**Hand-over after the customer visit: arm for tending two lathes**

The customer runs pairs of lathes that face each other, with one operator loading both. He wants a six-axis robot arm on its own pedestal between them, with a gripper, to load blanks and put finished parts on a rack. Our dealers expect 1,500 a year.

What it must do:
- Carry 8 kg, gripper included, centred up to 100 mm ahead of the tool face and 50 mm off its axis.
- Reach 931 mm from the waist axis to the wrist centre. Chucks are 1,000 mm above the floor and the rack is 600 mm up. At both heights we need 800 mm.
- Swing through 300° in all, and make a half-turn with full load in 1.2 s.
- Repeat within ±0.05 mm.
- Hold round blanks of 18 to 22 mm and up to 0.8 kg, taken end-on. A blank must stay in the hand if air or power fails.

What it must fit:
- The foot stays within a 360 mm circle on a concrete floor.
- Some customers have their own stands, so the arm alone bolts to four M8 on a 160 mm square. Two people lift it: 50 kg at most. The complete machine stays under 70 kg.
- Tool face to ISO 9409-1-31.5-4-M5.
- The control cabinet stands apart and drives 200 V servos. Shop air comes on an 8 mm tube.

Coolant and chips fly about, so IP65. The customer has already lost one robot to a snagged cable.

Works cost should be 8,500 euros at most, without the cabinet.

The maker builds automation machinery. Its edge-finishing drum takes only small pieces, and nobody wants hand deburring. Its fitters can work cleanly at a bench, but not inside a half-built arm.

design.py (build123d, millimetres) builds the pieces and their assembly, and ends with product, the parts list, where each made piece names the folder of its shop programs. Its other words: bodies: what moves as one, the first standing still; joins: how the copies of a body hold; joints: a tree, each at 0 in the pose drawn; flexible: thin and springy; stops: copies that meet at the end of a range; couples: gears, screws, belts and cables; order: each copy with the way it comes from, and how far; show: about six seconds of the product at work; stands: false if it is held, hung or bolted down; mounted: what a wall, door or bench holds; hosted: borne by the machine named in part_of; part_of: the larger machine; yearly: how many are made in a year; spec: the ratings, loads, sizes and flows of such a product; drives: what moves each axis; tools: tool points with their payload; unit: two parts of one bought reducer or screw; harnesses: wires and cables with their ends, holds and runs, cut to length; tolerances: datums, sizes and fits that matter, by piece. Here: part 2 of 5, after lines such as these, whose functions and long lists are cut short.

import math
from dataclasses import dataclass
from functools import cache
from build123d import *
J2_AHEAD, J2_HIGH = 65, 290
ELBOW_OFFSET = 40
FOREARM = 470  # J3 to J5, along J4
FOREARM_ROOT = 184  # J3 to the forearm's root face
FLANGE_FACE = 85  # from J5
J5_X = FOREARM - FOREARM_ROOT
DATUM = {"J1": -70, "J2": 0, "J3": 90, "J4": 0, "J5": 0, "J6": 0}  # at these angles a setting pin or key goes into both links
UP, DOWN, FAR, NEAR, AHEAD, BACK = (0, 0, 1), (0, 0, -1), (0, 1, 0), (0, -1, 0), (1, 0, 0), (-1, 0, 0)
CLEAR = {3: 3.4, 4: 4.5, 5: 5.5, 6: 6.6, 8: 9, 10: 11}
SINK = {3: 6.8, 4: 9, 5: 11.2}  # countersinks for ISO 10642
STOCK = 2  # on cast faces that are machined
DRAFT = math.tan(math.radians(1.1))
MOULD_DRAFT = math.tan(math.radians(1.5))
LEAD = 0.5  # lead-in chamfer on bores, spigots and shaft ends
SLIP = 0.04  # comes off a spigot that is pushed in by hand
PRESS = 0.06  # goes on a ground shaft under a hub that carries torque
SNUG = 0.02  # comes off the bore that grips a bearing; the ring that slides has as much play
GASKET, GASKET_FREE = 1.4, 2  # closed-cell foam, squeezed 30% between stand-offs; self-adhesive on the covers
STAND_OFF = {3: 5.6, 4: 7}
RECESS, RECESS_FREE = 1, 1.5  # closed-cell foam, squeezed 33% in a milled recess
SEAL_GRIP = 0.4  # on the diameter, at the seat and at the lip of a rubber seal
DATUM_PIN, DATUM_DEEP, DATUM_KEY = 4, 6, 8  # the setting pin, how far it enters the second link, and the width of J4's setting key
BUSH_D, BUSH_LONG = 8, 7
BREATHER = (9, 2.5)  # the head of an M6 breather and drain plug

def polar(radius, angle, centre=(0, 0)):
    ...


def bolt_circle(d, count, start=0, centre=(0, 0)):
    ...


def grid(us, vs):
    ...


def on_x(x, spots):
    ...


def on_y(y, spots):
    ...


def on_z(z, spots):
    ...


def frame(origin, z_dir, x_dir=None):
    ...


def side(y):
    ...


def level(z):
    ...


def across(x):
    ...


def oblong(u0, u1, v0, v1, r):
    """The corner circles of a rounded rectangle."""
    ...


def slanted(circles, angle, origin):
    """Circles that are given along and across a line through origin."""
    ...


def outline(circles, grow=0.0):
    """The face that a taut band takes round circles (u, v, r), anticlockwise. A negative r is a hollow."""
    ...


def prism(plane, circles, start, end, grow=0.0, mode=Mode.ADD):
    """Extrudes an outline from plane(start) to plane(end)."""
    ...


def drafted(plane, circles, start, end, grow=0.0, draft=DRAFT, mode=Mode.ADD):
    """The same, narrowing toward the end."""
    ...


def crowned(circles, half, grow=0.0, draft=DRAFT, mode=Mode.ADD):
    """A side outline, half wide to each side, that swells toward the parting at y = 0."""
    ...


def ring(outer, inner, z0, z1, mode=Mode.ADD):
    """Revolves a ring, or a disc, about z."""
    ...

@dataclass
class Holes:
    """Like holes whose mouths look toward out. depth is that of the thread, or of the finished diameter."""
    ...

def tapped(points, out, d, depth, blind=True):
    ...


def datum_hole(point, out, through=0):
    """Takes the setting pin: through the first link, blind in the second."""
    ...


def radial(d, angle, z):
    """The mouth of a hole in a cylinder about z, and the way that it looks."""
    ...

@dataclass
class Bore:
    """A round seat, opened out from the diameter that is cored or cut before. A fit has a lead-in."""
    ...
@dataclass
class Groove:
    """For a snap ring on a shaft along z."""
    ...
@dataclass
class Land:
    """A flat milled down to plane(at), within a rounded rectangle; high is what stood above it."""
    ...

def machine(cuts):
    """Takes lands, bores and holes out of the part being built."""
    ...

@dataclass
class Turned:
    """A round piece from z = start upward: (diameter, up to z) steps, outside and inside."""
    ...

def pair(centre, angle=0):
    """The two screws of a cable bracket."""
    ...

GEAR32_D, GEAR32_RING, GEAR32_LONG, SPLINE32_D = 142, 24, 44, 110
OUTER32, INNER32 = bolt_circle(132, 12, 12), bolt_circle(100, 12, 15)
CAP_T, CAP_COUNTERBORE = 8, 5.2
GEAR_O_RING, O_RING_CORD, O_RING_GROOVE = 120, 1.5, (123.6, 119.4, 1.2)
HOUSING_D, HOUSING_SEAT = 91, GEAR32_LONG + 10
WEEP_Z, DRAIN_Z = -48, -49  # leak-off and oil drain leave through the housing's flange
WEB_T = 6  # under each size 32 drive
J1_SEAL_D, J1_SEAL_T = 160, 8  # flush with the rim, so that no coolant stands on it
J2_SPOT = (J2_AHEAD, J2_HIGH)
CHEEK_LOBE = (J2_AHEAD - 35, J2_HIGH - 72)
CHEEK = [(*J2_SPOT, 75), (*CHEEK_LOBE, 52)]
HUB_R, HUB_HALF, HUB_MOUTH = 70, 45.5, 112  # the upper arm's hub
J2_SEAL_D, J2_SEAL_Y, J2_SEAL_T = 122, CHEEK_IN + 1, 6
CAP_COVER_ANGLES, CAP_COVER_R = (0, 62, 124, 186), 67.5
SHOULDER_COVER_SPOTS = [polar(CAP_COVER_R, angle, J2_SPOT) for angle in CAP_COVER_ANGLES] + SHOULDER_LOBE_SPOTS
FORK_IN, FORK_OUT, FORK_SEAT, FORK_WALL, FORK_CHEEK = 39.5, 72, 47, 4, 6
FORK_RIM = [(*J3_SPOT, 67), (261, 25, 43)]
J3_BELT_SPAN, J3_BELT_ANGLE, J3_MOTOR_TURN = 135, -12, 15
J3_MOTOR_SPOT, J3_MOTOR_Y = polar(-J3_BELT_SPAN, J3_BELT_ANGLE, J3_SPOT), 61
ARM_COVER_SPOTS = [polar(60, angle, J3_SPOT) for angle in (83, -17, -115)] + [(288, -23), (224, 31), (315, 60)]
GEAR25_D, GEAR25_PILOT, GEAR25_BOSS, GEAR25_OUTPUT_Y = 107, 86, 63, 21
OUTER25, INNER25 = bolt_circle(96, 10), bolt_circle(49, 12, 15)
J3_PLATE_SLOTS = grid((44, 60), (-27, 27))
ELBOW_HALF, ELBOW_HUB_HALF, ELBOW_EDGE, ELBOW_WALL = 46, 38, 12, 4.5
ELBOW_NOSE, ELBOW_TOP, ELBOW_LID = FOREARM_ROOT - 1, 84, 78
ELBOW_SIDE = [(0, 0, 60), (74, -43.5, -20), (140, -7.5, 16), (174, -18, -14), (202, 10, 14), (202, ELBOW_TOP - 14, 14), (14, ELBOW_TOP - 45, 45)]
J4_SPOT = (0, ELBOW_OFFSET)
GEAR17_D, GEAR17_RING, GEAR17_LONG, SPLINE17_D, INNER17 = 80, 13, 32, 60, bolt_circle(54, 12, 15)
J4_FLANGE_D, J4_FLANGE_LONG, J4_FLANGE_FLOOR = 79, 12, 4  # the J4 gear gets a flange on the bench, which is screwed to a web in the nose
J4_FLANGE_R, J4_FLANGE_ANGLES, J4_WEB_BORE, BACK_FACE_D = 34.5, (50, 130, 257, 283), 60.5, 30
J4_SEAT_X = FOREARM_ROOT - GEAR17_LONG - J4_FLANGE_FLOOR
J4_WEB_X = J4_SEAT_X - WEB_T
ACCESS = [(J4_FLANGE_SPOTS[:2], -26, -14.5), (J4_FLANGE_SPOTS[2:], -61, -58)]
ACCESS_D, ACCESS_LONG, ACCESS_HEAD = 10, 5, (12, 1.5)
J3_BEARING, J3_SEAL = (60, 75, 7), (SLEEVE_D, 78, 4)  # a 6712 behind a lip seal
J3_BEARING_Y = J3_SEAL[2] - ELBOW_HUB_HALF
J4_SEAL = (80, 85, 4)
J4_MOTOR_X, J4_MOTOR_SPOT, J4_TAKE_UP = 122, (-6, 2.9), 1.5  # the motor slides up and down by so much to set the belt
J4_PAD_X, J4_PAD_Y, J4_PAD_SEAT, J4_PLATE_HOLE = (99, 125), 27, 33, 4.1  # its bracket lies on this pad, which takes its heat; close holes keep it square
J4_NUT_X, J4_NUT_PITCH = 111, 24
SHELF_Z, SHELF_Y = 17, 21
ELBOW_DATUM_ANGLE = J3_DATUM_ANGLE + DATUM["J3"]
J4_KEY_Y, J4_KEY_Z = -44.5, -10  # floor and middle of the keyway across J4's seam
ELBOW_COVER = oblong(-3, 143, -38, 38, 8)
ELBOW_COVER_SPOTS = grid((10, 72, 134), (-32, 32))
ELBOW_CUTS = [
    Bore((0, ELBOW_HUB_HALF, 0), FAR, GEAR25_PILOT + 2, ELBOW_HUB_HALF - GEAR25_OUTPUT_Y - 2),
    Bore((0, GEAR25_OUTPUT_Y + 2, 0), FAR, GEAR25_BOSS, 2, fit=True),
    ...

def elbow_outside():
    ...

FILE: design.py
@cache
def elbow_core():
    with BuildPart() as core:
        crowned(ELBOW_SIDE, ELBOW_HUB_HALF - ELBOW_WALL, 0.3 - ELBOW_WALL)
        fillet(core.faces().filter_by(Axis.Y).edges(), 3)
        split(bisect_by=across(J4_WEB_X - STOCK), keep=Keep.BOTTOM)
        split(bisect_by=level(ELBOW_LID - 5), keep=Keep.BOTTOM)
        prism(level, oblong(8, 136, -32, 32, 4), ELBOW_LID - 8, ELBOW_TOP + 2)
        for spot in ELBOW_COVER_SPOTS:
            prism(level, [(*spot, 4.2)], ELBOW_LID - 12, ELBOW_TOP + 2, mode=Mode.SUBTRACT)
        prism(side, [(0, 0, 33)], GEAR25_OUTPUT_Y - WEB_T - STOCK, ELBOW_HALF, mode=Mode.SUBTRACT)  # the J3 gear's seat
        prism(side, [(0, 0, 49)], GEAR25_OUTPUT_Y - 4, ELBOW_HALF, mode=Mode.SUBTRACT)
        prism(side, [(0, 0, 42)], J3_BEARING_Y + J3_BEARING[2] + 3, -ELBOW_HALF, mode=Mode.SUBTRACT)  # the bearing's boss
        prism(side, slanted([(40, 0, 5), (58, 0, 5)], ELBOW_DATUM_ANGLE, (0, 0)), DATUM_DEEP + 4 - ELBOW_HUB_HALF, -ELBOW_HALF, mode=Mode.SUBTRACT)
        prism(level, oblong(40, 82.5, 15.5, 45, 3), 3, SHELF_Z - 1, mode=Mode.SUBTRACT)  # shelf for the cable bracket and the earth screw
        prism(level, oblong(50, 82, 16, 26, 4), 4, SHELF_Z + STOCK, mode=Mode.SUBTRACT)
        prism(side, oblong(*J4_PAD_X, -30, 25, 3), J4_PAD_Y - STOCK, ELBOW_HALF, mode=Mode.SUBTRACT)
        for spots, mouth, seat in ACCESS:
            for spot in spots:
                prism(across, [(*spot, ACCESS_HEAD[0] / 2 + 3)], mouth - 5, seat + ACCESS_LONG, mode=Mode.SUBTRACT)
        prism(side, [(0, 0, 34)], 0, -ELBOW_HUB_HALF)
        prism(side, oblong(17, 46, -20, 44, 2), 0, -28)  # lets the J4 motor slide in, and shift in its slots
        prism(across, [(*J4_SPOT, J4_WEB_BORE / 2 - STOCK)], J4_WEB_X - 2 * STOCK, ELBOW_NOSE)
        prism(across, [(*J4_SPOT, J4_FLANGE_D / 2 - STOCK)], J4_SEAT_X + STOCK, ELBOW_NOSE)
        prism(across, [(*J4_SPOT, GEAR17_D / 2 - 1)], J4_SEAT_X + J4_FLANGE_LONG + STOCK, ELBOW_NOSE + STOCK)
    return core.part


def make_elbow():
    with BuildPart() as elbow:
        add(elbow_outside())
        add(elbow_core(), mode=Mode.SUBTRACT)
        machine(ELBOW_CUTS)
    return elbow.part


def make_access_cap():
    with BuildPart() as cap:
        ring(ACCESS_HEAD[0] - 0.2, 0, 0, ACCESS_HEAD[1])
        ring(ACCESS_D + 2 * SEAL_GRIP, ACCESS_D - 4, -ACCESS_LONG, 0)
    return cap.part


# ---------------------------------------------------------------- forearm: origin on J4 at the root face
FOREARM_HALF, FOREARM_WALL = 47, 4.5
NOSE_X, NOSE_R = J5_X + 4, 34  # the prongs' round ends
FOREARM_ROWS = [(-STOCK, 42, 12, 16), (95, 37, 10, 4), (196, NOSE_R, 7, 2), (NOSE_X, NOSE_R, 7, 2)]  # x, half height, near and far edge radius
CROTCH_X, PRONG_IN = J5_X - 57, 26.5
FOREARM_GAP = oblong(CROTCH_X, 340, -PRONG_IN, PRONG_IN, 3)
FEED_RIB = oblong(CROTCH_X - 11.5, CROTCH_X, -40, -17, 3)  # in the corner behind the crotch; it feeds the near prong from the riser on the far one
J5_SPOT = (J5_X, 0)
GEAR17_SPIGOT, OUTER17 = 40, bolt_circle(74, 12)
FLAT17_D, FLAT17_SEAT, FLAT17_OUTER, FLAT17_INNER = 62, 33, bolt_circle(56, 8, 22.5), bolt_circle(22, 6)
J5_BELT_SPAN = 120
J5_MOTOR_X = J5_X - J5_BELT_SPAN
J5_PLATE_SLOTS = grid((30, 44), (-19, 19))
J5_BEARING, J5_SEAL, J5_BEARING_Y = (45, 55, 6), (45, 52, 4), 31.5  # a 6709 behind a lip seal
J5_DATUM = (-36, -26)  # from J5, under the belt cover
WRIST_COVER_Y, WRIST_COVER_X = 38, 197
WRIST_COVER = [(WRIST_COVER_X + 5, -29, 5), (NOSE_X, 0, NOSE_R), (WRIST_COVER_X + 5, 29, 5)]
WRIST_COVER_SPOTS = grid((203, 261), (-24, 24)) + [(NOSE_X + NOSE_R - 5, 0)]
BELT_COVER = [(101, -22, 12), (*J5_SPOT, NOSE_R), (101, 22, 12)]
BELT_COVER_SPOTS, BELT_COVER_TIP = grid((99, 135, 238), (-27.5, 27.5)), 26.5
FOREARM_BRACKET, FOREARM_EARTH, CHEEK_CLIP, CHEEK_CLIP_ANGLE = (97, 0), (120, 23), (244, -15), 10
VALVE_Z, VALVE_PORT = -33.5, oblong(190, 212, -28, 2, 3.5)
VALVE_SPOTS = [(184, 4), (215, -33)]
SCALLOP_X, SCALLOP_Y, SCALLOP_Z = 175, -45, 21  # two shallow seats for hose clamps behind the wrist cover, each with a blanking screw

J4_OUTPUT_HOLES = tapped(on_x(0, OUTER17), BACK, 3, 8)
J5_GEAR_HOLES = tapped(on_y(FLAT17_SEAT, [(J5_X + u, v) for u, v in FLAT17_OUTER]), FAR, 3, FLAT17_SEAT - PRONG_IN, blind=False)
J5_PLATE_HOLES = tapped(on_y(FOREARM_HALF, [(J5_MOTOR_X + u, v) for u, v in J5_PLATE_SLOTS]), FAR, 3, 7, blind=False)
BELT_COVER_HOLES = tapped(on_y(FOREARM_HALF, BELT_COVER_SPOTS), FAR, 3, 7.5)
FOREARM_BRACKET_HOLES = tapped(on_y(FOREARM_HALF, pair(FOREARM_BRACKET, 90)), FAR, 3, 7, blind=False)
WRIST_COVER_HOLES = tapped(on_y(-WRIST_COVER_Y, WRIST_COVER_SPOTS), NEAR, 3, 7.5)
CHEEK_CLIP_HOLE = tapped(on_y(-WRIST_COVER_Y, [CHEEK_CLIP]), NEAR, 3, 6)
FOREARM_EARTH_HOLE = tapped(on_y(FOREARM_HALF, [FOREARM_EARTH]), FAR, 4, 7, blind=False)
VALVE_HOLES = tapped(on_z(VALVE_Z, VALVE_SPOTS), DOWN, 3, 6, blind=False)
PLUG_HOLE = tapped([(6, J4_KEY_Y, J4_KEY_Z)], NEAR, 6, 8)  # takes the screw of J4's setting key; plugged in use
SCALLOP_HOLES = tapped(on_y(SCALLOP_Y, grid((SCALLOP_X + 6,), (-SCALLOP_Z - 4.5, SCALLOP_Z + 4.5))), NEAR, 3, 6, blind=False)
J5_DATUM_PLUG_HOLE = tapped([(J5_X + J5_DATUM[0], FOREARM_HALF, J5_DATUM[1])], FAR, 5, 6.5)
FOREARM_CUTS = [
    Land(side, FOREARM_HALF, FAR, oblong(-20, 340, -55, 55, 11)),
    Bore((J5_X, FOREARM_HALF, 0), FAR, FLAT17_D, FOREARM_HALF - FLAT17_SEAT, cored=44, fit=True),
    Bore((J5_X, FLAT17_SEAT, 0), FAR, 49, FLAT17_SEAT - PRONG_IN + 0.5, cored=44),
    J5_GEAR_HOLES,
    J5_PLATE_HOLES,
    FOREARM_BRACKET_HOLES,
    FOREARM_EARTH_HOLE,
    BELT_COVER_HOLES,
    J5_DATUM_PLUG_HOLE,
    datum_hole(*J5_DATUM_PLUG_HOLE.points, FAR, FOREARM_HALF - PRONG_IN),
    Land(side, -WRIST_COVER_Y, NEAR, oblong(WRIST_COVER_X - 0.5, 340, -50, 50, 11), FOREARM_HALF - WRIST_COVER_Y),
    Bore((J5_X, -WRIST_COVER_Y, 0), NEAR, J5_BEARING[1] - SNUG, WRIST_COVER_Y - J5_BEARING_Y, cored=44, fit=True),
    Bore((J5_X, -J5_BEARING_Y, 0), NEAR, *J5_SEAL[1:], cored=44, fit=True),
    Bore((J5_X, J5_SEAL[2] - J5_BEARING_Y, 0), NEAR, J5_SEAL[1] - 3, 1.5, cored=44),
    WRIST_COVER_HOLES,
    CHEEK_CLIP_HOLE,
    Land(side, J4_KEY_Y, NEAR, slanted(oblong(-8, 11, -DATUM_KEY / 2, DATUM_KEY / 2, 3.2), 0, (0, J4_KEY_Z)), FOREARM_HALF + J4_KEY_Y),
    PLUG_HOLE,
    *[Land(side, SCALLOP_Y, NEAR, slanted(oblong(-15, 15, SCALLOP_Z, 45, 10.5), angle, (SCALLOP_X, 0))) for angle in (0, 180)],
    SCALLOP_HOLES,
    Land(level, VALVE_Z, DOWN, oblong(152, 236, -60, 16, 11), 3.5),
    Land(level, VALVE_Z + 7, DOWN, VALVE_PORT, 7),
    VALVE_HOLES,
    Land(across, 0, BACK, oblong(-62, 62, -58, 58, 11)),
    Bore((0, 0, 0), BACK, GEAR17_SPIGOT, 12.5, cored=34, fit=True),
    J4_OUTPUT_HOLES,
]


def tube_section(x, near, far, half, near_r, far_r):
    """A rounded section across x whose top and bottom rise toward the parting."""
    with BuildSketch(across(x)) as section:
        ridge = half + far * DRAFT
        Polygon((-near, -half), (0, -ridge), (far, -half), (far, half), (0, ridge), (-near, half), align=None)
        fillet(vertices().group_by(Axis.X)[0], near_r)
        fillet(vertices().group_by(Axis.X)[-1], far_r)
    return section.sketch.face()


@cache
def forearm_outside():
    sections = [tube_section(x, FOREARM_HALF, FOREARM_HALF + STOCK, *rest) for x, *rest in FOREARM_ROWS]
    with BuildPart() as forearm:
        loft(sections, ruled=True)
        revolve(sections[-1].split(Plane.XY), Axis((NOSE_X, 0, 0), FAR), 180)
        for y in (-38, 12):
            drafted(side, oblong(158, 230, VALVE_Z - STOCK - 1, -28, 2), 0, y)  # the valve's seat
    return forearm.part


@cache
def forearm_core():
    near, far = FOREARM_HALF - FOREARM_WALL, FOREARM_HALF - 7
    rows = [(12, 36.5, 8), (95, 32.5, 6), (196, 29.5, 4), (CROTCH_X - FOREARM_WALL, 29.5, 4)]
    with BuildPart() as core:
        loft([tube_section(x, near, far, half, r, r) for x, half, r in rows], ruled=True)
        prism(across, oblong(-50, 5.5 - WRIST_COVER_Y, -40, 40, 1), 190, 208, mode=Mode.SUBTRACT)  # land under the wrist cover's rear edge
        prism(level, oblong(148, 240, -50, 18, 3), -40, VALVE_Z + 6, mode=Mode.SUBTRACT)  # thicker floor over the valve
        prism(side, FEED_RIB, -FOREARM_HALF, FOREARM_HALF, mode=Mode.SUBTRACT)
        for spot in WRIST_COVER_SPOTS[:2]:
            prism(side, [(*spot, 4.5)], -FOREARM_HALF, 10 - WRIST_COVER_Y, mode=Mode.SUBTRACT)
        for angle in (0, 180):
            prism(side, slanted(oblong(-18, 18, SCALLOP_Z + 1, 40, 2), angle, (SCALLOP_X, 0)), -FOREARM_HALF, SCALLOP_Y + SCALLOP_HOLES.depth, mode=Mode.SUBTRACT)
        for spot in BELT_COVER_SPOTS[:4]:
            prism(side, [(*spot, 7.5)], FOREARM_HALF, FOREARM_HALF - 13, mode=Mode.SUBTRACT)
        prism(across, [(0, 0, GEAR17_SPIGOT / 2 - STOCK)], -STOCK, 14)
        prism(side, oblong(100.5, 134, -17, 17, 5), 30, FOREARM_HALF + STOCK)  # harness window
        prism(side, oblong(J5_MOTOR_X - 23, J5_MOTOR_X + 23, -21.5, 21.5, 5), 30, FOREARM_HALF + STOCK)  # motor window
        prism(side, oblong(212, 252, -2, 14, 5), -PRONG_IN - FOREARM_WALL, -FOREARM_HALF)  # cable way, sunk below the rolling loop
        prism(side, [(*J5_SPOT, 22.5)], -FOREARM_HALF, FOREARM_HALF + STOCK)
    return core.part


def make_forearm():
    with BuildPart() as forearm:
        add(forearm_outside())
        prism(level, FOREARM_GAP, -40, 40, mode=Mode.SUBTRACT)
        add(forearm_core(), mode=Mode.SUBTRACT)
        machine(FOREARM_CUTS)
    return forearm.part


# ---------------------------------------------------------------- wrist: origin on J5, x along J6
WRIST_HALF, WRIST_TAIL, WRIST_FRONT, WRIST_ROOM = 25, -50, 44, 21.3
WRIST_MOUTH, WRIST_MOUTH_LONG = oblong(-20.3, 20.3, -20.3, 20.3, 7), 13  # milled close round the motor, so that the adapter has a land all round
TRUNNION_PILOT, TRUNNION_BOLTS = 32, 38
CUP14_D, CUP14_BOLTS = 55, 24.5
CUP14_OUTER = [polar(CUP14_BOLTS, angle) for angle in (76, 104, 256, 284)]
J5_DOWELS, J6_DOWELS = bolt_circle(38, 2), bolt_circle(2 * CUP14_BOLTS, 2, 90)
# A short round dowel places the J6 adapter, whose pilot places the gear. A diamond pin clocks both, and lets the gear's hole lie 0.07 nearer or further
J6_PIN_D, J6_PIN_DEEP, J6_DOWEL_LONG = 3, 6, 10
DIAMOND_D, DIAMOND_LONG, DIAMOND_LAND, DIAMOND_WAIST = 2.98, 10, 0.5, 2.2

TRUNNION_HOLES = tapped(on_y(-WRIST_HALF, bolt_circle(TRUNNION_BOLTS, 4, 45)), NEAR, 3, WRIST_HALF - WRIST_ROOM, blind=False)
J6_GEAR_HOLES = tapped(on_x(WRIST_FRONT, CUP14_OUTER), AHEAD, 3, 9)
WRIST_CUTS = [
    Land(side, WRIST_HALF, FAR, oblong(-62, 66, -42, 42, 11)),
    Land(side, -WRIST_HALF, NEAR, oblong(-62, 66, -42, 42, 11)),
    Bore((0, -WRIST_HALF, 0), NEAR, TRUNNION_PILOT, 5, cored=25, fit=True),
    TRUNNION_HOLES,
    Holes([(0, WRIST_HALF, 0)], FAR, 8, WRIST_HALF - WRIST_ROOM, reamed=True),
    Holes(on_y(WRIST_HALF, J5_DOWELS), FAR, 4, WRIST_HALF - WRIST_ROOM, reamed=True),
    Holes(on_y(WRIST_ROOM, FLAT17_INNER), NEAR, CLEAR[4], WRIST_HALF - WRIST_ROOM, countersink=SINK[4]),
    datum_hole(*on_y(WRIST_HALF, [J5_DATUM]), FAR),
    Land(across, WRIST_FRONT, AHEAD, oblong(-42, 42, -42, 42, 11)),
    Land(across, WRIST_FRONT - WRIST_MOUTH_LONG - 1, AHEAD, WRIST_MOUTH, WRIST_MOUTH_LONG + 1),
    J6_GEAR_HOLES,
    Holes(on_x(WRIST_FRONT, J6_DOWELS), AHEAD, J6_PIN_D, J6_PIN_DEEP, blind=True, reamed=True),
]


@cache
def wrist_outside():
    raw = WRIST_HALF + STOCK
    rows = [(WRIST_TAIL, raw - 3, 21, 8), (WRIST_TAIL + 4, raw, 25, 11), (14, raw, 25, 11), (30, raw, 27.5, 14), (WRIST_FRONT + STOCK, raw, 27.5, 14)]
    with BuildPart() as wrist:
        loft([tube_section(x, wide, wide, half, r, r) for x, wide, half, r in rows], ruled=True)
        crowned(oblong(WRIST_TAIL + 0.6, 60, -40, 40, 2), raw + 1, mode=Mode.INTERSECT)  # draft on the tail
        crowned([(*J5_DATUM, 4.5), (J5_DATUM[0], -12, 6)], raw)  # the rib for the setting pin
    return wrist.part


@cache
def wrist_core():
    with BuildPart() as core:
        prism(across, oblong(-WRIST_ROOM, WRIST_ROOM, -WRIST_ROOM, WRIST_ROOM, 6.5), WRIST_TAIL + 4.5, WRIST_FRONT - WRIST_MOUTH_LONG)
        fillet(core.edges().group_by(Axis.X)[0], 3)
        prism(across, WRIST_MOUTH, 0, WRIST_FRONT + STOCK, -STOCK)
        prism(side, [(0, 0, TRUNNION_PILOT / 2 - STOCK)], 0, -WRIST_HALF - STOCK)
    return core.part


def make_wrist():
    with BuildPart() as wrist:
        add(wrist_outside())
        add(wrist_core(), mode=Mode.SUBTRACT)
        machine(WRIST_CUTS)
    return wrist.part


# ---------------------------------------------------------------- moulded covers and their gaskets: z = 0 is the rim
COVER_WALL, COVER_FLOOR = 2.2, 2.3
POCKET = {3: 6.2, 4: 7.6}  # round the screw heads
PAD_LONG, PAD_WIDE, PAD_HIGH = 29, 9, 2
SHOULDER_COVER_DEEP, ARM_COVER_DEEP, BELT_COVER_DEEP, ELBOW_COVER_DEEP = 7.5, 10, 17.5, 5.5
SHOULDER_PADS = [((J2_AHEAD + 1, J2_HIGH - 3), 0), ((CHEEK_LOBE[0] + 1, CHEEK_LOBE[1]), 0)]
GATE_CLEAR = 0.8
GATE_NOTCH = [(*polar(CHEEK[0][2] - GATE_CLEAR + 10, 0, J2_SPOT), 10)]  # keeps the gasket off the stub of the shoulder cover's gate, where a boss widens the land
ARM_PADS = [((346, 38), J3_BELT_ANGLE), ((328, -25), J3_BELT_ANGLE)]
BELT_COVER_VAULT = FOREARM_HALF + GASKET + BELT_COVER_DEEP  # centred on J4, so that the forearm rolls freely with the elbow folded
WRIST_COVER_DEEP = FOREARM_HALF - WRIST_COVER_Y - GASKET
KEEPER_LONG, KEEPER_T, KEEPER_R = 20, 1, 26.3  # a rib inside the wrist cover, above and below J5


def cover_block(circles, deep, edge, vault, inset):
    """A drafted block with a rounded edge. Its top is flat, or arched across with the radius vault."""
    with BuildPart() as block:
        drafted(level, circles, 0, 2 * deep if vault else deep - inset, -inset, MOULD_DRAFT)
        if vault:
            prism(across, [(0, deep - vault, vault - inset)], 0, FOREARM, mode=Mode.INTERSECT)
        fillet(block.faces().sort_by(Axis.Z)[-1].edges(), edge - inset)
    return block.part


def cover(circles, deep, edge, spots, screw, pads=(), vault=0):
    """A shell with a rounded edge, and oblong pads with two blind holes. Each screw has a pocket, and a stand-off that sets the gasket's squeeze."""
    pocket = POCKET[screw] / 2
    with BuildPart() as room:
        add(cover_block(circles, deep, edge, vault, COVER_WALL))
        for spot in spots:
            drafted(level, [(*spot, pocket + 2.3)], 0, deep, draft=-MOULD_DRAFT, mode=Mode.SUBTRACT)
    with BuildPart() as shell:
        add(cover_block(circles, deep, edge, vault, 0))
        add(room.part, mode=Mode.SUBTRACT)
        for spot in spots:
            drafted(level, [(*spot, pocket)], COVER_FLOOR, deep, draft=-MOULD_DRAFT, mode=Mode.SUBTRACT)
            drafted(level, [(*spot, STAND_OFF[screw] / 2)], 0, -GASKET, draft=MOULD_DRAFT)
            drafted(level, [(*spot, CLEAR[screw] / 2)], COVER_FLOOR, -GASKET, draft=-MOULD_DRAFT, mode=Mode.SUBTRACT)
        for centre, angle in pads:
            ends = bolt_circle(PAD_LONG - PAD_WIDE, 2, angle, centre)
            drafted(level, [(*end, PAD_WIDE / 2) for end in ends], deep, deep + PAD_HIGH, 0.5, 0.4)
            for end in ends:
                drafted(level, [(*end, 1.8)], deep + PAD_HIGH, deep - 0.5, draft=MOULD_DRAFT, mode=Mode.SUBTRACT)
    return shell.part


def gasket(circles, wide, spots, screw, notch=()):
    with BuildSketch() as window:
        add(outline(circles, -wide))
        with Locations(spots):
            Circle(CLEAR[screw] / 2 + 5, mode=Mode.SUBTRACT)
    with BuildPart() as sheet:
        with BuildSketch():
            add(outline(circles))
            add(window.sketch, mode=Mode.SUBTRACT)
            if notch:
                add(outline(notch), mode=Mode.SUBTRACT)
            with Locations(spots):
                Circle(STAND_OFF[screw] / 2 + 0.1, mode=Mode.SUBTRACT)
        extrude(amount=GASKET_FREE)
    return sheet.part


def flange_gasket(circles, window, spots, screw):
    with BuildPart() as sheet:
        with BuildSketch():
            add(outline(circles))
            add(outline(window), mode=Mode.SUBTRACT)
            with Locations(spots):
                Circle(STAND_OFF[screw] / 2 + 0.1, mode=Mode.SUBTRACT)
        extrude(amount=GASKET_FREE)
    return sheet.part


def recess_gasket(circles, wide):
    with BuildPart() as sheet:
        prism(level, circles, 0, RECESS_FREE, -0.2)
        prism(level, circles, 0, RECESS_FREE, -wide, mode=Mode.SUBTRACT)
    return sheet.part


@cache
def make_shoulder_cable_cover():
    return cover(CHEEK, SHOULDER_COVER_DEEP, 5, SHOULDER_COVER_SPOTS, 4, SHOULDER_PADS)


def make_shoulder_gear_cover():
    with BuildPart() as shell:
        mirror(make_shoulder_cable_cover(), Plane.XZ)
    return shell.part


@cache
def make_arm_cable_cover():
    return cover(FORK_RIM, ARM_COVER_DEEP, 6, ARM_COVER_SPOTS, 4, ARM_PADS)


def make_arm_belt_cover():
    with BuildPart() as shell:
        mirror(make_arm_cable_cover(), Plane.XZ)
    return shell.part


def make_elbow_cover():
    return cover(ELBOW_COVER, ELBOW_COVER_DEEP, 3, ELBOW_COVER_SPOTS, 3)


def make_wrist_cover():
    """Two ribs end level with the stand-offs, over the J5 bearing's outer ring, and keep it in its bore."""
    with BuildPart() as shell:
        add(cover(WRIST_COVER, WRIST_COVER_DEEP, 4, WRIST_COVER_SPOTS, 3))
        for centre in bolt_circle(2 * KEEPER_R, 2, 90, J5_SPOT):
            ends = bolt_circle(KEEPER_LONG - KEEPER_T, 2, 0, centre)
            drafted(level, [(*end, KEEPER_T / 2) for end in ends], -GASKET, WRIST_COVER_DEEP - COVER_WALL / 2, draft=-DRAFT)
    return shell.part


def make_forearm_belt_cover():
    return cover(BELT_COVER, BELT_COVER_DEEP, 9, BELT_COVER_SPOTS + [(J5_X + BELT_COVER_TIP, 0)], 3, vault=BELT_COVER_VAULT)


def make_shoulder_gasket():
    return gasket(CHEEK, 5, SHOULDER_COVER_SPOTS, 4, GATE_NOTCH)


def make_arm_gasket():
    return gasket(FORK_RIM, 4, ARM_COVER_SPOTS, 4)


def make_elbow_gasket():
    return gasket(ELBOW_COVER, 4, ELBOW_COVER_SPOTS, 3)


def make_wrist_gasket():
    return gasket(WRIST_COVER, 4, WRIST_COVER_SPOTS, 3)


def make_forearm_gasket():
    return gasket(BELT_COVER, 3.1, BELT_COVER_SPOTS + [(J5_X + BELT_COVER_TIP, 0)], 3)


# ---------------------------------------------------------------- the size 32 drive: z = 0 is the gear's output face
SHAFT_BORE, GUIDE_D, GUIDE_WALL, GUIDE_BARB = 32, 30, 1.5, 0.5
DRIVE_BEARING, FRONT_BEARING_Z, REAR_BEARING_Z = (40, 52, 7), -11, -95  # 6808
STATOR_D, STATOR_Z, ROTOR_SEAT, WAVE_SEAT, WAVE_Z = 78, (-86, -53), 45, 44, (-42, -28)
SHAFT_SEAL, SHAFT_SEAL_Z = (48, 58, 4), -47
CAP_SEAL, CAP_SEAL_Z = (40, 48, 4), 3.5  # the gear runs in oil between these two seals
GUARD_SEAL_Z = STATOR_Z[1]  # a second seal turns what the shaft seal lets by into three weep holes
# The rear bearing locates the shaft both ways: its outer ring is clamped between shield and retainer, its inner ring lies between a shoulder and a snap ring
SHIELD_Z, RETAINER_T, RETAINER_NIP = (REAR_BEARING_Z, REAR_BEARING_Z + DRIVE_BEARING[2]), 2, 0.03
SNAP_RING, SNAP_GROOVE = (43.1, 1.5), Groove(38.5, REAR_BEARING_Z - 1.6, 1.6)  # SW 40
WAVE_SPRING, WAVES, SPRING_GAP, SPRING_FREE = (51.5, 47.5, 0.5), 5, 2, 2.7  # 120 N/mm; preloads both bearings through the front one's sliding outer ring
BRAKE_D, BRAKE_FACE, BRAKE_Z, BRAKE_SEAT, BRAKE_FLATS = 74, REAR_BEARING_Z - RETAINER_T, -108, 38, 36
BRAKE_SHOULDER = SNAP_GROOVE.start - 3.4
DISC_D, DISC_SEAT, DISC_Z, DISC_T = 46, 35, -112, 5
ENCODER_D, ENCODER_HOLE, ENCODER_T, ENCODER_Z = 72, 36, 5.5, DISC_Z - 0.5
ENCODER_SOCKET = (0, ENCODER_D / 2 - 5, ENCODER_Z - ENCODER_T / 2)
SHIELD_SPOTS, BRAKE_SPOTS, ENCODER_SPOTS, SHIELD_BRACKET = bolt_circle(84.5, 4, 45), bolt_circle(66, 3), bolt_circle(62, 3, 60), (41, 0)
RETAINER_SPOTS = bolt_circle(62, 3, 30)
HOUSING_SPOTS, CAP_SPOTS = bolt_circle(100, 3), bolt_circle(132, 3, 27)  # sunk screws that keep both oil joints shut while the drive is out of the arm
HOUSING_COUNTERBORE, CAP_SCREW_COUNTERBORE = (6, 5), (6, 3.2)
LEAD_HOLE_R, LEAD_HOLE_ANGLE = 39, 68  # the motor's leads leave through the end shield, within the housing's diameter

OIL_PORT_R, DRAIN_ANGLE, WEEP_ANGLES = 35, 270, (60, 180, 300)
DRAIN_PIPE_LONG, DRAIN_PIPE_HEAD = 36, 7  # J1 is drained and filled through it from outside; a clear riser hose on it shows the level

GEAR_CAP = Turned(FRONT_BEARING_Z, [(60, -1.5), (118 - SLIP, 0), (GEAR32_D, CAP_T)],
                  [(DRIVE_BEARING[1] + SNUG, FRONT_BEARING_Z + DRIVE_BEARING[2] + SPRING_GAP), (CAP_SEAL[1], CAP_SEAL_Z), (GUIDE_D + 0.1, CAP_T)], 0.3)
MOTOR_HOUSING = Turned(SHIELD_Z[1], [(HOUSING_D - SLIP, -HOUSING_SEAT), (SPLINE32_D, -GEAR32_LONG), (88 - SLIP, 1 - GEAR32_LONG)],
                       [(STATOR_D + SLIP, GUARD_SEAL_Z), (SHAFT_SEAL[1], GUARD_SEAL_Z + SHAFT_SEAL[2]), (SHAFT_SEAL[0] + 6, SHAFT_SEAL_Z), (SHAFT_SEAL[1], 1 - GEAR32_LONG)], 0.3)
END_SHIELD = Turned(SHIELD_Z[0], [(HOUSING_D - 0.5, SHIELD_Z[1]), (STATOR_D, SHIELD_Z[1] + 1.5)],
                    [(DRIVE_BEARING[1] + SNUG, SHIELD_Z[1] - RETAINER_NIP), (48.5, SHIELD_Z[1] + 1.5)], 0.4)
ROTOR_SHAFT = Turned(DISC_Z, [(DISC_SEAT - SNUG, DISC_Z + DISC_T), (BRAKE_SEAT - SLIP, BRAKE_SHOULDER), (DRIVE_BEARING[0] + 0.01, SHIELD_Z[1]),
                              (43, STATOR_Z[0] + 2), (ROTOR_SEAT + PRESS, STATOR_Z[1] - 2), (SHAFT_SEAL[0], WAVE_Z[0]), (WAVE_SEAT + PRESS, WAVE_Z[1]),
                              (42.5, FRONT_BEARING_Z), (DRIVE_BEARING[0] + 0.01, CAP_SEAL_Z - 1)],
                     [(SHAFT_BORE, CAP_SEAL_Z - 1)], 0.3)


def oil_ports(*angles):
    return tapped(on_z(CAP_T, [polar(OIL_PORT_R, angle) for angle in angles]), UP, 6, CAP_T + 1.5, blind=False)


VENT_HOLE, J2_OIL_HOLES = oil_ports(270), oil_ports(45, 90)  # at J2 the vent is on top, and these two are the level hole and the drain
CAP_COVER_HOLES = tapped(on_z(CAP_T, [polar(CAP_COVER_R, -angle) for angle in CAP_COVER_ANGLES]), UP, 4, CAP_T, blind=False)
CAP_SCREW_HOLES = Holes(on_z(CAP_T, CAP_SPOTS), UP, CLEAR[3], CAP_T, counterbore=CAP_SCREW_COUNTERBORE)
SHIELD_HOLES = tapped(on_z(SHIELD_Z[1], SHIELD_SPOTS), DOWN, 3, 10)
BRAKE_HOLES = tapped(on_z(SHIELD_Z[0], BRAKE_SPOTS), DOWN, 3, 8.5, blind=False)
RETAINER_HOLES = tapped(on_z(SHIELD_Z[0], RETAINER_SPOTS), DOWN, 3, 8.5, blind=False)
RETAINER_SINKS = Holes(on_z(0, RETAINER_SPOTS), DOWN, CLEAR[3], RETAINER_T, countersink=SINK[3])
SHIELD_BRACKET_HOLES = tapped(on_z(SHIELD_Z[0], pair(SHIELD_BRACKET, 90)), DOWN, 3, 7, blind=False)
DRAIN_HOLE = tapped(*radial(SPLINE32_D, DRAIN_ANGLE, DRAIN_Z), 5, 7.5)
DRAIN_PIPE_PLUG_HOLE = tapped([(0, 0, DRAIN_PIPE_LONG)], UP, 5, 5, blind=False)
WAIST_CAP_CUTS = [Holes(on_z(CAP_T, OUTER32), UP, CLEAR[5], CAP_T), CAP_SCREW_HOLES, VENT_HOLE]
GEAR_CAP_CUTS = [Holes(on_z(CAP_T, OUTER32), UP, CLEAR[5], CAP_T, counterbore=(12, CAP_COUNTERBORE)), CAP_SCREW_HOLES, CAP_COVER_HOLES, VENT_HOLE, J2_OIL_HOLES]
MOTOR_HOUSING_CUTS = [SHIELD_HOLES, Holes(on_z(-HOUSING_SEAT, INNER32), DOWN, CLEAR[5], HOUSING_SEAT - GEAR32_LONG),
                      Holes(on_z(-HOUSING_SEAT, HOUSING_SPOTS), DOWN, CLEAR[3], HOUSING_SEAT - GEAR32_LONG, counterbore=HOUSING_COUNTERBORE)]
OIL_WAYS = [DRAIN_HOLE, Holes(DRAIN_HOLE.points, DRAIN_HOLE.out, 4, SPLINE32_D / 2 - OIL_PORT_R + 2, blind=True),
            Holes(on_z(1 - GEAR32_LONG, [polar(OIL_PORT_R, DRAIN_ANGLE)]), UP, 3.5, 1 - GEAR32_LONG - DRAIN_Z, blind=True),
            *[Holes(*radial(SPLINE32_D, angle, WEEP_Z), 3, (SPLINE32_D - SHAFT_SEAL[0]) / 2 - 2) for angle in WEEP_ANGLES]]
END_SHIELD_CUTS = [Holes(on_z(SHIELD_Z[0], SHIELD_SPOTS), DOWN, CLEAR[3], 7), BRAKE_HOLES, RETAINER_HOLES, SHIELD_BRACKET_HOLES,
                   Holes(on_z(SHIELD_Z[0], [polar(LEAD_HOLE_R, LEAD_HOLE_ANGLE)]), DOWN, BUSH_D, 8.5)]
ROTOR_SHAFT_CUTS = [Land(level, BRAKE_SHOULDER, DOWN, slanted(oblong(BRAKE_FLATS / 2, 30, -14, 14, 5.5), angle, (0, 0)), BRAKE_SHOULDER - DISC_Z) for angle in (0, 180)]
SPLINE32_HOLES = tapped(on_z(-GEAR32_LONG, INNER32), DOWN, 5, 13)
HOUSING_HOLES = tapped(on_z(-GEAR32_LONG, HOUSING_SPOTS), DOWN, 3, 7)
CAP_HOLES = tapped(on_z(0, CAP_SPOTS), UP, 3, 7)
ENCODER_POST_HOLES = tapped(on_z(ENCODER_Z, ENCODER_SPOTS), DOWN, 3, 6)
DISC_HOLE = tapped([(DISC_D / 2, 0, DISC_Z + 2)], AHEAD, 3, (DISC_D - DISC_SEAT) / 2, blind=False)


def turned(piece, cuts=()):
    with BuildPart() as part:
        revolve(piece.section(), Axis.Z)
        machine(cuts)
    return part.part


def rings(*rows, cuts=()):
    """A round part from (outer, inner, z0, z1) rows."""
    with BuildPart() as part:
        for row in rows:
            ring(*row)
        machine(cuts)
    return part.part


def bearing_ring(size, outer):
    bore, d, wide = size
    middle, ball = (bore + d) / 2, min(4, (d - bore) / 3)
    with BuildPart() as race:
        ring(*((d, middle + 2) if outer else (middle - 2, bore)), 0, wide)
        with Locations((0, 0, wide / 2)):
            Torus(middle / 2, ball / 2 + 0.1 * (not outer), mode=Mode.ADD if outer else Mode.SUBTRACT)
    return race.part


def make_waist_cap():
    """Its unbroken, plated rim is the waist seal's track."""
    return turned(GEAR_CAP, WAIST_CAP_CUTS)


def make_gear_cap():
    return turned(GEAR_CAP, GEAR_CAP_CUTS)


def make_motor_housing():
    return turned(MOTOR_HOUSING, MOTOR_HOUSING_CUTS + OIL_WAYS)


def make_end_shield():
    return turned(END_SHIELD, END_SHIELD_CUTS)


def make_rotor_shaft():
    return turned(ROTOR_SHAFT, [SNAP_GROOVE, *ROTOR_SHAFT_CUTS])


def retainer_blank():
    return rings((BRAKE_D, 48.5, 0, RETAINER_T), cuts=[Holes(on_z(0, BRAKE_SPOTS), DOWN, CLEAR[3], RETAINER_T)])


def make_bearing_retainer():
    with BuildPart() as retainer:
        add(retainer_blank())
        machine([RETAINER_SINKS])
    return retainer.part


def make_snap_ring():
    with BuildPart() as clip:
        ring(SNAP_RING[0], SNAP_GROOVE.d, -SNAP_RING[1], 0)
        with Locations((SNAP_GROOVE.d / 2, 0)):
            Box(8, 4, 8, mode=Mode.SUBTRACT)
    return clip.part


def make_breather():
    with BuildPart() as plug:
        ring(6, 2, -6, 0)
        ring(BREATHER[0], 2, 0, BREATHER[1])
        with BuildSketch(level(BREATHER[1])):
            RegularPolygon(2, 6, major_radius=False)
        extrude(amount=-1.8, mode=Mode.SUBTRACT)
    return plug.part


def make_drain_pipe():
    with BuildPart() as pipe:
        ring(5, 3, -5, 0)
        ring(BUSH_D - 2 + SEAL_GRIP, 3, 0, DRAIN_PIPE_LONG)
        with BuildSketch(level(DRAIN_PIPE_LONG)):
            RegularPolygon(5, 6, major_radius=False)
            Circle(1.5, mode=Mode.SUBTRACT)
        extrude(amount=-DRAIN_PIPE_HEAD)
        machine([DRAIN_PIPE_PLUG_HOLE])
    return pipe.part


@dataclass
class Guide:
    """A tube that keeps the harness off a fast hollow shaft. Its seat lies between a barb and a collar."""
    d: float
    wall: float
    start: float
    seat: tuple

    def outside(self):
        """(r, z) points from the tip to the collar."""
        r, catch, collar = self.d / 2, self.seat[0] - 0.1, self.seat[1]
        return [(r - 0.3, self.start), (r, self.start + 0.3), (r, catch - 2.5), (r + GUIDE_BARB, catch - 0.5), (r + GUIDE_BARB, catch), (r, catch), (r, collar),
                (r + 2.5, collar), (r + 2.5, collar + 2)]


WAIST_GUIDE = Guide(GUIDE_D, GUIDE_WALL, DISC_Z - 2, (CAP_SEAL_Z, CAP_T))


def guide_tube(guide):
    points, bore = guide.outside(), guide.d / 2 - guide.wall
    with BuildPart() as tube:
        with BuildSketch(Plane.XZ):
            Polygon((bore, guide.start), *points, (bore, points[-1][1]), align=None)
        revolve(axis=Axis.Z)
    return tube.part


def make_waist_guide_tube():
    return guide_tube(WAIST_GUIDE)


def make_encoder_head():
    back = ENCODER_Z - ENCODER_T
    with BuildPart() as head:
        ring(ENCODER_D, ENCODER_HOLE, back, ENCODER_Z)
        fillet(head.edges().group_by(Axis.Z)[0].filter_by(GeomType.CIRCLE).sort_by(SortBy.RADIUS)[0], 4)
        prism(level, oblong(-7, 7, ENCODER_SOCKET[1], ENCODER_D, 1), back, ENCODER_Z, mode=Mode.SUBTRACT)
        with Locations(ENCODER_SOCKET):
            Box(7.8, 6.4, 4.4, mode=Mode.SUBTRACT)
        machine([Holes(on_z(back, ENCODER_SPOTS), DOWN, 3.2, ENCODER_T, counterbore=(6.2, 2))])
    return head.part


def make_lead_bush():
    return rings((BUSH_D + SEAL_GRIP, BUSH_D - 2, 0, BUSH_LONG))


def make_encoder_disc():
    return rings((DISC_D, DISC_SEAT, DISC_Z, DISC_Z + DISC_T), cuts=[DISC_HOLE])


def make_wave_spring():
    """At its free height, so that the crests stand in the faces that they press on."""
    outer, inner, t = WAVE_SPRING
    rise = (SPRING_FREE - t) / 2
    with BuildSketch(Plane.XZ) as strip:
        with Locations(((outer + inner) / 4, 0)):
            Rectangle((outer - inner) / 2, t)
    with BuildPart() as wave:
        loft([Rot(0, 0, angle) * Pos(0, 0, rise * math.cos(math.radians(WAVES * angle))) * strip.sketch.face() for angle in range(0, 360 // WAVES + 1, 6)])
    with BuildPart() as spring:
        with PolarLocations(0, WAVES):
            add(wave.part)
    return spring.part


def make_flexspline_32():
    """The hat, with the outer ring of the crossed roller bearing and an O-ring groove."""
    with BuildPart() as hat:
        ring(GEAR32_D, 118, -GEAR32_RING, 0)
        ring(119, 80, -3, -1.5)
        ring(81.6, 80, WAVE_Z[0], -1.5)
        ring(*O_RING_GROOVE[:2], -O_RING_GROOVE[2], 0, mode=Mode.SUBTRACT)
        machine([Holes(on_z(0, OUTER32), UP, CLEAR[5], GEAR32_RING), CAP_HOLES])
    return hat.part


def make_circular_spline_32():
    return rings((117.8, 86, -GEAR32_RING, -4), (SPLINE32_D, 81.8, 1.5 - GEAR32_LONG, -GEAR32_RING), (SPLINE32_D, 88, -GEAR32_LONG, -GEAR32_RING),
                 cuts=[SPLINE32_HOLES, HOUSING_HOLES])


def make_wave_generator_32():
    return rings((79.8, WAVE_SEAT, *WAVE_Z))


def make_stator():
    return rings((STATOR_D, 56, *STATOR_Z))


def make_rotor():
    return rings((55, ROTOR_SEAT, STATOR_Z[0] + 2, STATOR_Z[1] - 2))


def make_brake_magnet():
    with BuildPart() as brake:
        ring(BRAKE_D, 49, BRAKE_Z, BRAKE_FACE)
        ring(58.4, 0, BRAKE_Z + 1.8, BRAKE_Z + 4.2, mode=Mode.SUBTRACT)
        for spot in ENCODER_SPOTS:
            prism(level, [(*spot, 3)], BRAKE_Z, ENCODER_Z)
        machine([Holes(on_z(BRAKE_Z, BRAKE_SPOTS), DOWN, CLEAR[3], BRAKE_FACE - BRAKE_Z, counterbore=(6, 3)), ENCODER_POST_HOLES])
    return brake.part


def make_brake_disc():
    """Its hub slides on the shaft's two flats, 1 clear of the shoulder and of the encoder's disc."""
    with BuildPart() as disc:
        ring(46, 0, BRAKE_Z + 2, BRAKE_SHOULDER - 1)
        ring(58, 0, BRAKE_Z + 2, BRAKE_Z + 4)
        with BuildSketch(level(BRAKE_Z)):
            Circle(BRAKE_SEAT / 2)
            Rectangle(BRAKE_FLATS + SLIP, BRAKE_SEAT, mode=Mode.INTERSECT)
        extrude(amount=BRAKE_FACE - BRAKE_Z, mode=Mode.SUBTRACT)
    return disc.part


def lip_seal(shaft, seat, wide):
    return rings((seat + SEAL_GRIP, seat - 3, 0, wide), (seat, shaft - SEAL_GRIP, wide - 2, wide))


def make_shaft_seal():
    return lip_seal(*SHAFT_SEAL)


def make_guard_seal():
    return lip_seal(*SHAFT_SEAL)


def make_cap_seal():
    return lip_seal(*CAP_SEAL)


def o_ring(bore):
    with BuildPart() as cord:
        Torus((bore + O_RING_CORD) / 2, O_RING_CORD / 2)
    return cord.part


def make_waist_seal():
    return lip_seal(GEAR32_D, J1_SEAL_D, J1_SEAL_T)


def make_elbow_seal():
    return lip_seal(*J3_SEAL)


def make_roll_seal():
    return lip_seal(*J4_SEAL)


def make_wrist_seal():
    return lip_seal(*J5_SEAL)


def make_hub_seal():
    return rings((J2_SEAL_D + SEAL_GRIP, J2_SEAL_D - 9, 0, J2_SEAL_T), (J2_SEAL_D - 4, J2_SEAL_D - 7, HUB_HALF - J2_SEAL_Y - SEAL_GRIP, 0))


# ---------------------------------------------------------------- pulleys and their keyed seats
PLATE_T = 3
PULLEY_Z, PULLEY_FLANGE = PLATE_T + 1, 1  # from the motor's flange
DRIVEN_Z = PULLEY_Z + PULLEY_FLANGE  # a driven pulley has its flange at the belt's other edge
NIP = 0.5  # a shaft ends so far short of its end washer
HTD = {5: {"under": 0.57, "root": 1.56, "deep": 2.2, "tip": 0.48, "belt": 9, "back": 1.7},
       3: {"under": 0.38, "root": 0.91, "deep": 1.3, "tip": 0.26, "belt": 6, "back": 1.2}}


@dataclass
class Keyway:
    """The seat of a DIN 6885 A key, on the +x side of a shaft of diameter d."""
    d: float
    z: float
    wide: float
    long: float

    def key(self):
        ends = [(0, way * (self.long - self.wide) / 2, self.wide / 2) for way in (-1, 1)]
        return Solid.extrude(across(-0.6 * self.wide) * outline(ends), (self.wide, 0, 0))

    def place(self):
        return Pos(self.d / 2, 0, self.z)

    def cutters(self):
        return [self.place() * self.key()]


@dataclass
class Pulley:
    """It is keyed, and a screw and washer in the shaft's end clamp it to a collar. On a hollow shaft it has a hub with a set screw instead."""
    pitch: int
    teeth: int
    bore: float
    long: float
    key: tuple
    screw: int
    washer: tuple = ()
    hub: tuple = ()

    @property
    def r(self):
        return self.teeth * self.pitch / math.tau - HTD[self.pitch]["under"]

    @property
    def turned_round(self):
        return Pos(0, 0, self.long) * Rot(180, 0, 0)

    def keyway(self, collar=0):
        return Keyway(self.bore, collar + (self.long - NIP) / 2, *self.key)

    def end_hole(self, collar=0):
        return tapped([(0, 0, collar + self.long - NIP)], UP, self.screw, 9)


PULLEY_24 = Pulley(5, 24, 14, 11, key=(5, 10), screw=4, washer=(20, 2.5))
PULLEY_25 = Pulley(3, 25, 8, 8, key=(2, 6), screw=3, washer=(13, 2))
PULLEY_40 = Pulley(3, 40, 28, 8, key=(2, 6), screw=3, hub=(36, 6))
PULLEY_40_HOLE = tapped([(0, PULLEY_40.hub[0] / 2, -PULLEY_40.hub[1] / 2)], FAR, PULLEY_40.screw, (PULLEY_40.hub[0] - PULLEY_40.bore) / 2, blind=False)


def toothed(pulley, cuts=()):
    form = HTD[pulley.pitch]
    groove = outline([(0, 0, form["root"]), (3, 0, form["root"] + 0.4)])
    with BuildPart() as wheel:
        with BuildSketch():
            Circle(pulley.r)
            with PolarLocations(pulley.r - form["deep"] + form["root"], pulley.teeth):
                add(groove, mode=Mode.SUBTRACT)
            fillet(vertices().sort_by_distance((0, 0, 0))[-2 * pulley.teeth:], form["tip"])
        extrude(amount=pulley.long)
        ring(round(2 * pulley.r) + 4, 0, 0, PULLEY_FLANGE)
        if pulley.hub:
            ring(pulley.hub[0], 0, -pulley.hub[1], 0)
        with BuildSketch():
            Circle(pulley.bore / 2 + 0.01)
            with Locations((pulley.bore / 2, 0)):
                Rectangle(pulley.key[0], pulley.key[0] + 0.02)
        extrude(amount=pulley.long, both=True, mode=Mode.SUBTRACT)
        machine(cuts)
    return wheel.part


def make_pulley_24():
    return toothed(PULLEY_24)


def make_pulley_25():
    return toothed(PULLEY_25)


def make_pulley_40():
    return toothed(PULLEY_40, [PULLEY_40_HOLE])


def end_washer(pulley):
    d, t = pulley.washer
    return rings((d, 0, 0, t), cuts=[Holes([(0, 0, t)], UP, CLEAR[pulley.screw], t, countersink=SINK[pulley.screw])])


def keyed_shaft(pulley, start, collar, *rows):
    return rings((pulley.bore + 2, 0, start, collar), (pulley.bore, 0, collar, collar + pulley.long - NIP), *rows, cuts=[pulley.keyway(collar), pulley.end_hole(collar)])


# ---------------------------------------------------------------- servo motors of J3 to J6: z = 0 is the flange
SERVO_400 = {"frame": 60, "corner": 9, "long": 108, "pilot": 50, "shaft": PULLEY_24.bore}
SERVO_100 = {"frame": 40, "corner": 7, "long": 88, "pilot": 30, "shaft": PULLEY_25.bore}
SERVO_400_SPOTS, SERVO_100_SPOTS = bolt_circle(70, 4, 45), bolt_circle(46, 4, 45)
SERVO_400_HOLES, SERVO_100_HOLES = tapped(on_z(0, SERVO_400_SPOTS), UP, 4, 9), tapped(on_z(0, SERVO_100_SPOTS), UP, 3, 7)
SERVO_400_PORT, SERVO_100_PORT = frame((4, -18, -SERVO_400["long"]), DOWN), frame((SERVO_100["frame"] / 2, 0, -WRIST_FRONT), AHEAD, UP)
# Two latched sockets, each with its plug, place and size: a 600 V one for phases and earth, and one for brake and encoder
SERVO_SOCKETS = {"motor": ("Micro-Fit 2x2", 4.5, (7.2, 7.2, 12.4)), "encoder": ("JST GH 7", -7.5, (4.5, 10.3, 6.4))}


def servo(size, holes, port):
    half = size["frame"] / 2
    with BuildPart() as motor:
        prism(level, oblong(-half, half, -half, half, size["corner"]), -size["long"], 0)
        chamfer(motor.edges().group_by(Axis.Z)[0], 2)
        ring(size["pilot"] - SLIP, 0, 0, 2.5)
        ring(size["shaft"] + 2.1, 0, -30, 2.5, mode=Mode.SUBTRACT)
        machine([holes])
        for _, offset, socket in SERVO_SOCKETS.values():
            with Locations(port * Pos(offset, 0, 0)):
                Box(*socket, mode=Mode.SUBTRACT)
    return motor.part


def make_servo_400():
    return servo(SERVO_400, SERVO_400_HOLES, SERVO_400_PORT)


def make_servo_400_shaft():
    return keyed_shaft(PULLEY_24, -29.9, PULLEY_Z)


def make_servo_100():
    return servo(SERVO_100, SERVO_100_HOLES, SERVO_100_PORT)


def make_servo_100_shaft():
    return keyed_shaft(PULLEY_25, -29.9, PULLEY_Z)


# ---------------------------------------------------------------- belt stages
J4_LEG = (21, J4_PAD_Y - J4_MOTOR_SPOT[0])  # the faces of the J4 bracket's leg, from the motor's axis
J4_LEG_WEB, J4_NUT_Z = 5, J4_NUT_X - J4_MOTOR_X
NUT_STRIP_WIDE, NUT_STRIP_T = 10, 4
J4_PLATE_CUTS = [Bore((0, 0, PLATE_T), UP, SERVO_100["pilot"] + 0.1, PLATE_T + 0.5), Holes(on_z(PLATE_T, SERVO_100_SPOTS), UP, CLEAR[3], PLATE_T),
                 *[Land(across, J4_LEG[1] - J4_LEG_WEB - 0.5, AHEAD, [(y + way * J4_TAKE_UP, J4_NUT_Z, J4_PLATE_HOLE / 2) for way in (-1, 1)], J4_LEG_WEB + 0.5)
                   for y in (-J4_NUT_PITCH / 2, J4_NUT_PITCH / 2)]]
NUT_STRIP_HOLES = tapped(on_z(NUT_STRIP_T, bolt_circle(J4_NUT_PITCH, 2)), UP, 4, NUT_STRIP_T, blind=False)


def belt(driver, driven, spot):
    form, wheels = HTD[driver.pitch], [(0, 0, driver.r), (*spot, driven.r)]
    with BuildPart() as band:
        prism(level, wheels, PULLEY_FLANGE + 0.5, PULLEY_FLANGE + 0.5 + form["belt"], form["back"])
        prism(level, wheels, 0, driver.long, mode=Mode.SUBTRACT)
    return band.part


def make_j3_belt():
    return belt(PULLEY_24, PULLEY_24, (J3_BELT_SPAN, 0))


def make_j4_belt():
    return belt(PULLEY_25, PULLEY_40, (-J4_MOTOR_SPOT[0], ELBOW_OFFSET - J4_MOTOR_SPOT[1]))


def make_j5_belt():
    return belt(PULLEY_25, PULLEY_25, (J5_BELT_SPAN, 0))


def motor_seat(size, spots, screw):
    """Cuts a motor's pilot and screw holes from the sketch being built."""
    Circle(size["pilot"] / 2 + 0.15, mode=Mode.SUBTRACT)
    with Locations(spots):
        Circle(CLEAR[screw] / 2, mode=Mode.SUBTRACT)


def make_j3_motor_plate():
    turn = J3_BELT_ANGLE - J3_MOTOR_TURN
    with BuildPart() as plate:
        with BuildSketch():
            RectangleRounded(60, 60, 7, rotation=turn)
            add(outline(oblong(8, 67, -33, 33, 5)))
            motor_seat(SERVO_400, bolt_circle(70, 4, 45 + turn), 4)
            with Locations(J3_PLATE_SLOTS):
                SlotOverall(CLEAR[4] + 3, CLEAR[4], mode=Mode.SUBTRACT)
        extrude(amount=PLATE_T)
    return plate.part


def j4_plate_section():
    """An angle with a thick leg, which has a channel for the nut strip."""
    (inner, outer), tip, heel = J4_LEG, -SERVO_100["frame"] / 2, J4_PAD_X[0] - J4_MOTOR_X
    floor, front, rear = outer - J4_LEG_WEB, J4_NUT_Z + NUT_STRIP_WIDE / 2 + 0.3, J4_NUT_Z - NUT_STRIP_WIDE / 2 - 0.3
    return [(tip, 0), (inner, 0), (inner, front), (floor, front), (floor, rear), (inner, rear), (inner, heel), (outer, heel), (outer, PLATE_T), (tip, PLATE_T)]


def j4_plate_blank():
    with BuildPart() as blank:
        with BuildSketch(Plane.XZ):
            Polygon(*j4_plate_section(), align=None)
        extrude(amount=SERVO_100["frame"] / 2, both=True)
    return blank.part


def make_j4_motor_plate():
    """With heat paste on both faces it carries the motor's heat into the casting, at about 1 K/W."""
    with BuildPart() as plate:
        add(j4_plate_blank())
        machine(J4_PLATE_CUTS)
    return plate.part


def nut_strip_blank():
    neck = SERVO_100["frame"] / 2 + J4_TAKE_UP
    with BuildPart() as blank:
        with BuildSketch():
            add(outline(oblong(-J4_NUT_PITCH / 2 - 5, neck + 3, -NUT_STRIP_WIDE / 2, NUT_STRIP_WIDE / 2, 1)))
            add(outline(oblong(neck, neck + 5, -9, 9, 1)))
        extrude(amount=NUT_STRIP_T)
    return blank.part


def make_nut_strip():
    """Until its screws are in, it hangs in the bracket's channel by its head."""
    with BuildPart() as strip:
        add(nut_strip_blank())
        machine([NUT_STRIP_HOLES])
    return strip.part


def make_j5_motor_plate():
    with BuildPart() as plate:
        with BuildSketch():
            add(outline(oblong(-22, 51, -24, 24, 4)))
            motor_seat(SERVO_100, SERVO_100_SPOTS, 3)
            with Locations(J5_PLATE_SLOTS):
                SlotOverall(CLEAR[3] + 3, CLEAR[3], mode=Mode.SUBTRACT)
        extrude(amount=PLATE_T)
    return plate.part


# ---------------------------------------------------------------- gears of J3 to J6: z = 0 is the output face
GEAR25_FLANGE, GEAR25_OUTPUT_T = 9, 17
GEAR25_HOLES = tapped(on_z(0, INNER25), DOWN, 6, 12)  # they end short of the oil room
J3_PULLEY_Z = J3_MOTOR_Y + DRIVEN_Z - GEAR25_OUTPUT_Y
FOREARM_GUIDE_D, FOREARM_GUIDE_WALL = 20, 1
SPLINE17_HOLES = tapped(on_z(-GEAR17_LONG, INNER17), DOWN, 3, 8)
J4_PULLEY_Z = J4_MOTOR_X + DRIVEN_Z - FOREARM_ROOT
FOREARM_GUIDE = Guide(FOREARM_GUIDE_D, FOREARM_GUIDE_WALL, J4_PULLEY_Z - 5, (-3, 8))
FLAT17_HOLES = tapped(on_z(0, FLAT17_INNER), DOWN, 4, 7.5)
FLAT17_LONG = FOREARM_HALF - WRIST_HALF
FLAT17_COVER_HOLE = tapped([(BELT_COVER_TIP, 0, FLAT17_LONG)], UP, 3, 7.5)
J5_PULLEY_Z = FLAT17_LONG + DRIVEN_Z
TOOL_FLANGE_T, ADAPTER_T, CUP14_RECESS = 8, 4.5, 4
CUP14_X = FLANGE_FACE - TOOL_FLANGE_T
CUP14_LONG = CUP14_X - WRIST_FRONT - ADAPTER_T
CUP14_INNER, TOOL_SPOTS, TOOL_DOWEL = [polar(15, angle) for angle in (0, 180, 270)], bolt_circle(31.5, 4, 45), polar(31.5 / 2, 90)
TOOL_DOWEL_D, TOOL_DOWEL_LONG, TOOL_DOWEL_SEAT = 5, 16, 5.02  # it is pressed through the tool flange, and slips into the gear and into the tool
TOOL_DOWEL_OUT = (TOOL_DOWEL_LONG - TOOL_FLANGE_T) / 2
CUP14_HOLES = tapped(on_z(0, CUP14_INNER), UP, 4, 9, blind=False)
J6_DATUM_HOLE = datum_hole((*polar(CUP14_BOLTS, 180 + DATUM["J6"]), -CUP14_RECESS), UP)  # the pin enters it through a setting plate on the tool flange's pilot and dowel


def make_j3_gear_housing():
    seat = FORK_SEAT - GEAR25_OUTPUT_Y
    return rings((GEAR25_PILOT - SLIP, GEAR25_BOSS + 0.2, 3, seat), (GEAR25_D, GEAR25_BOSS + 0.2, seat, seat + GEAR25_FLANGE), (72, 62, seat, 42), (72, PULLEY_24.bore + 2.1, 39, 42),
                 cuts=[Holes(on_z(seat + GEAR25_FLANGE, OUTER25), UP, CLEAR[5], GEAR25_FLANGE)])


def make_j3_gear_output():
    return rings((GEAR25_BOSS - SLIP, 0, 0, GEAR25_OUTPUT_T), (61.8, 60.6, GEAR25_OUTPUT_T, 38), cuts=[GEAR25_HOLES])


def make_j3_gear_input():
    return keyed_shaft(PULLEY_24, GEAR25_OUTPUT_T + 2, J3_PULLEY_Z, (60.4, 0, 27, 37))


def make_j4_gear_housing():
    return rings((66.8, 44.2, -GEAR17_RING, -4), (SPLINE17_D - SLIP, 44.2, -GEAR17_LONG, -GEAR17_RING), (50, PULLEY_40.bore + 2.1, -GEAR17_LONG, 3 - GEAR17_LONG), cuts=[SPLINE17_HOLES])


def make_j4_gear_output():
    bore, (under, over) = FOREARM_GUIDE_D + 0.1, FOREARM_GUIDE.seat
    with BuildPart() as output:
        ring(GEAR17_D, 67, -GEAR17_RING, 0)
        chamfer(output.edges().group_by(Axis.Z)[0].sort_by(SortBy.RADIUS)[-1], 2 * LEAD)  # leads into the roll seal
        add(rings((68, bore, under, 0), (GEAR17_SPIGOT - SLIP, bore, 0, 4), (28, bore, 0, over), (44, 43, -28, under)))
        machine([Holes(on_z(0, OUTER17), UP, CLEAR[3], GEAR17_RING)])
    return output.part
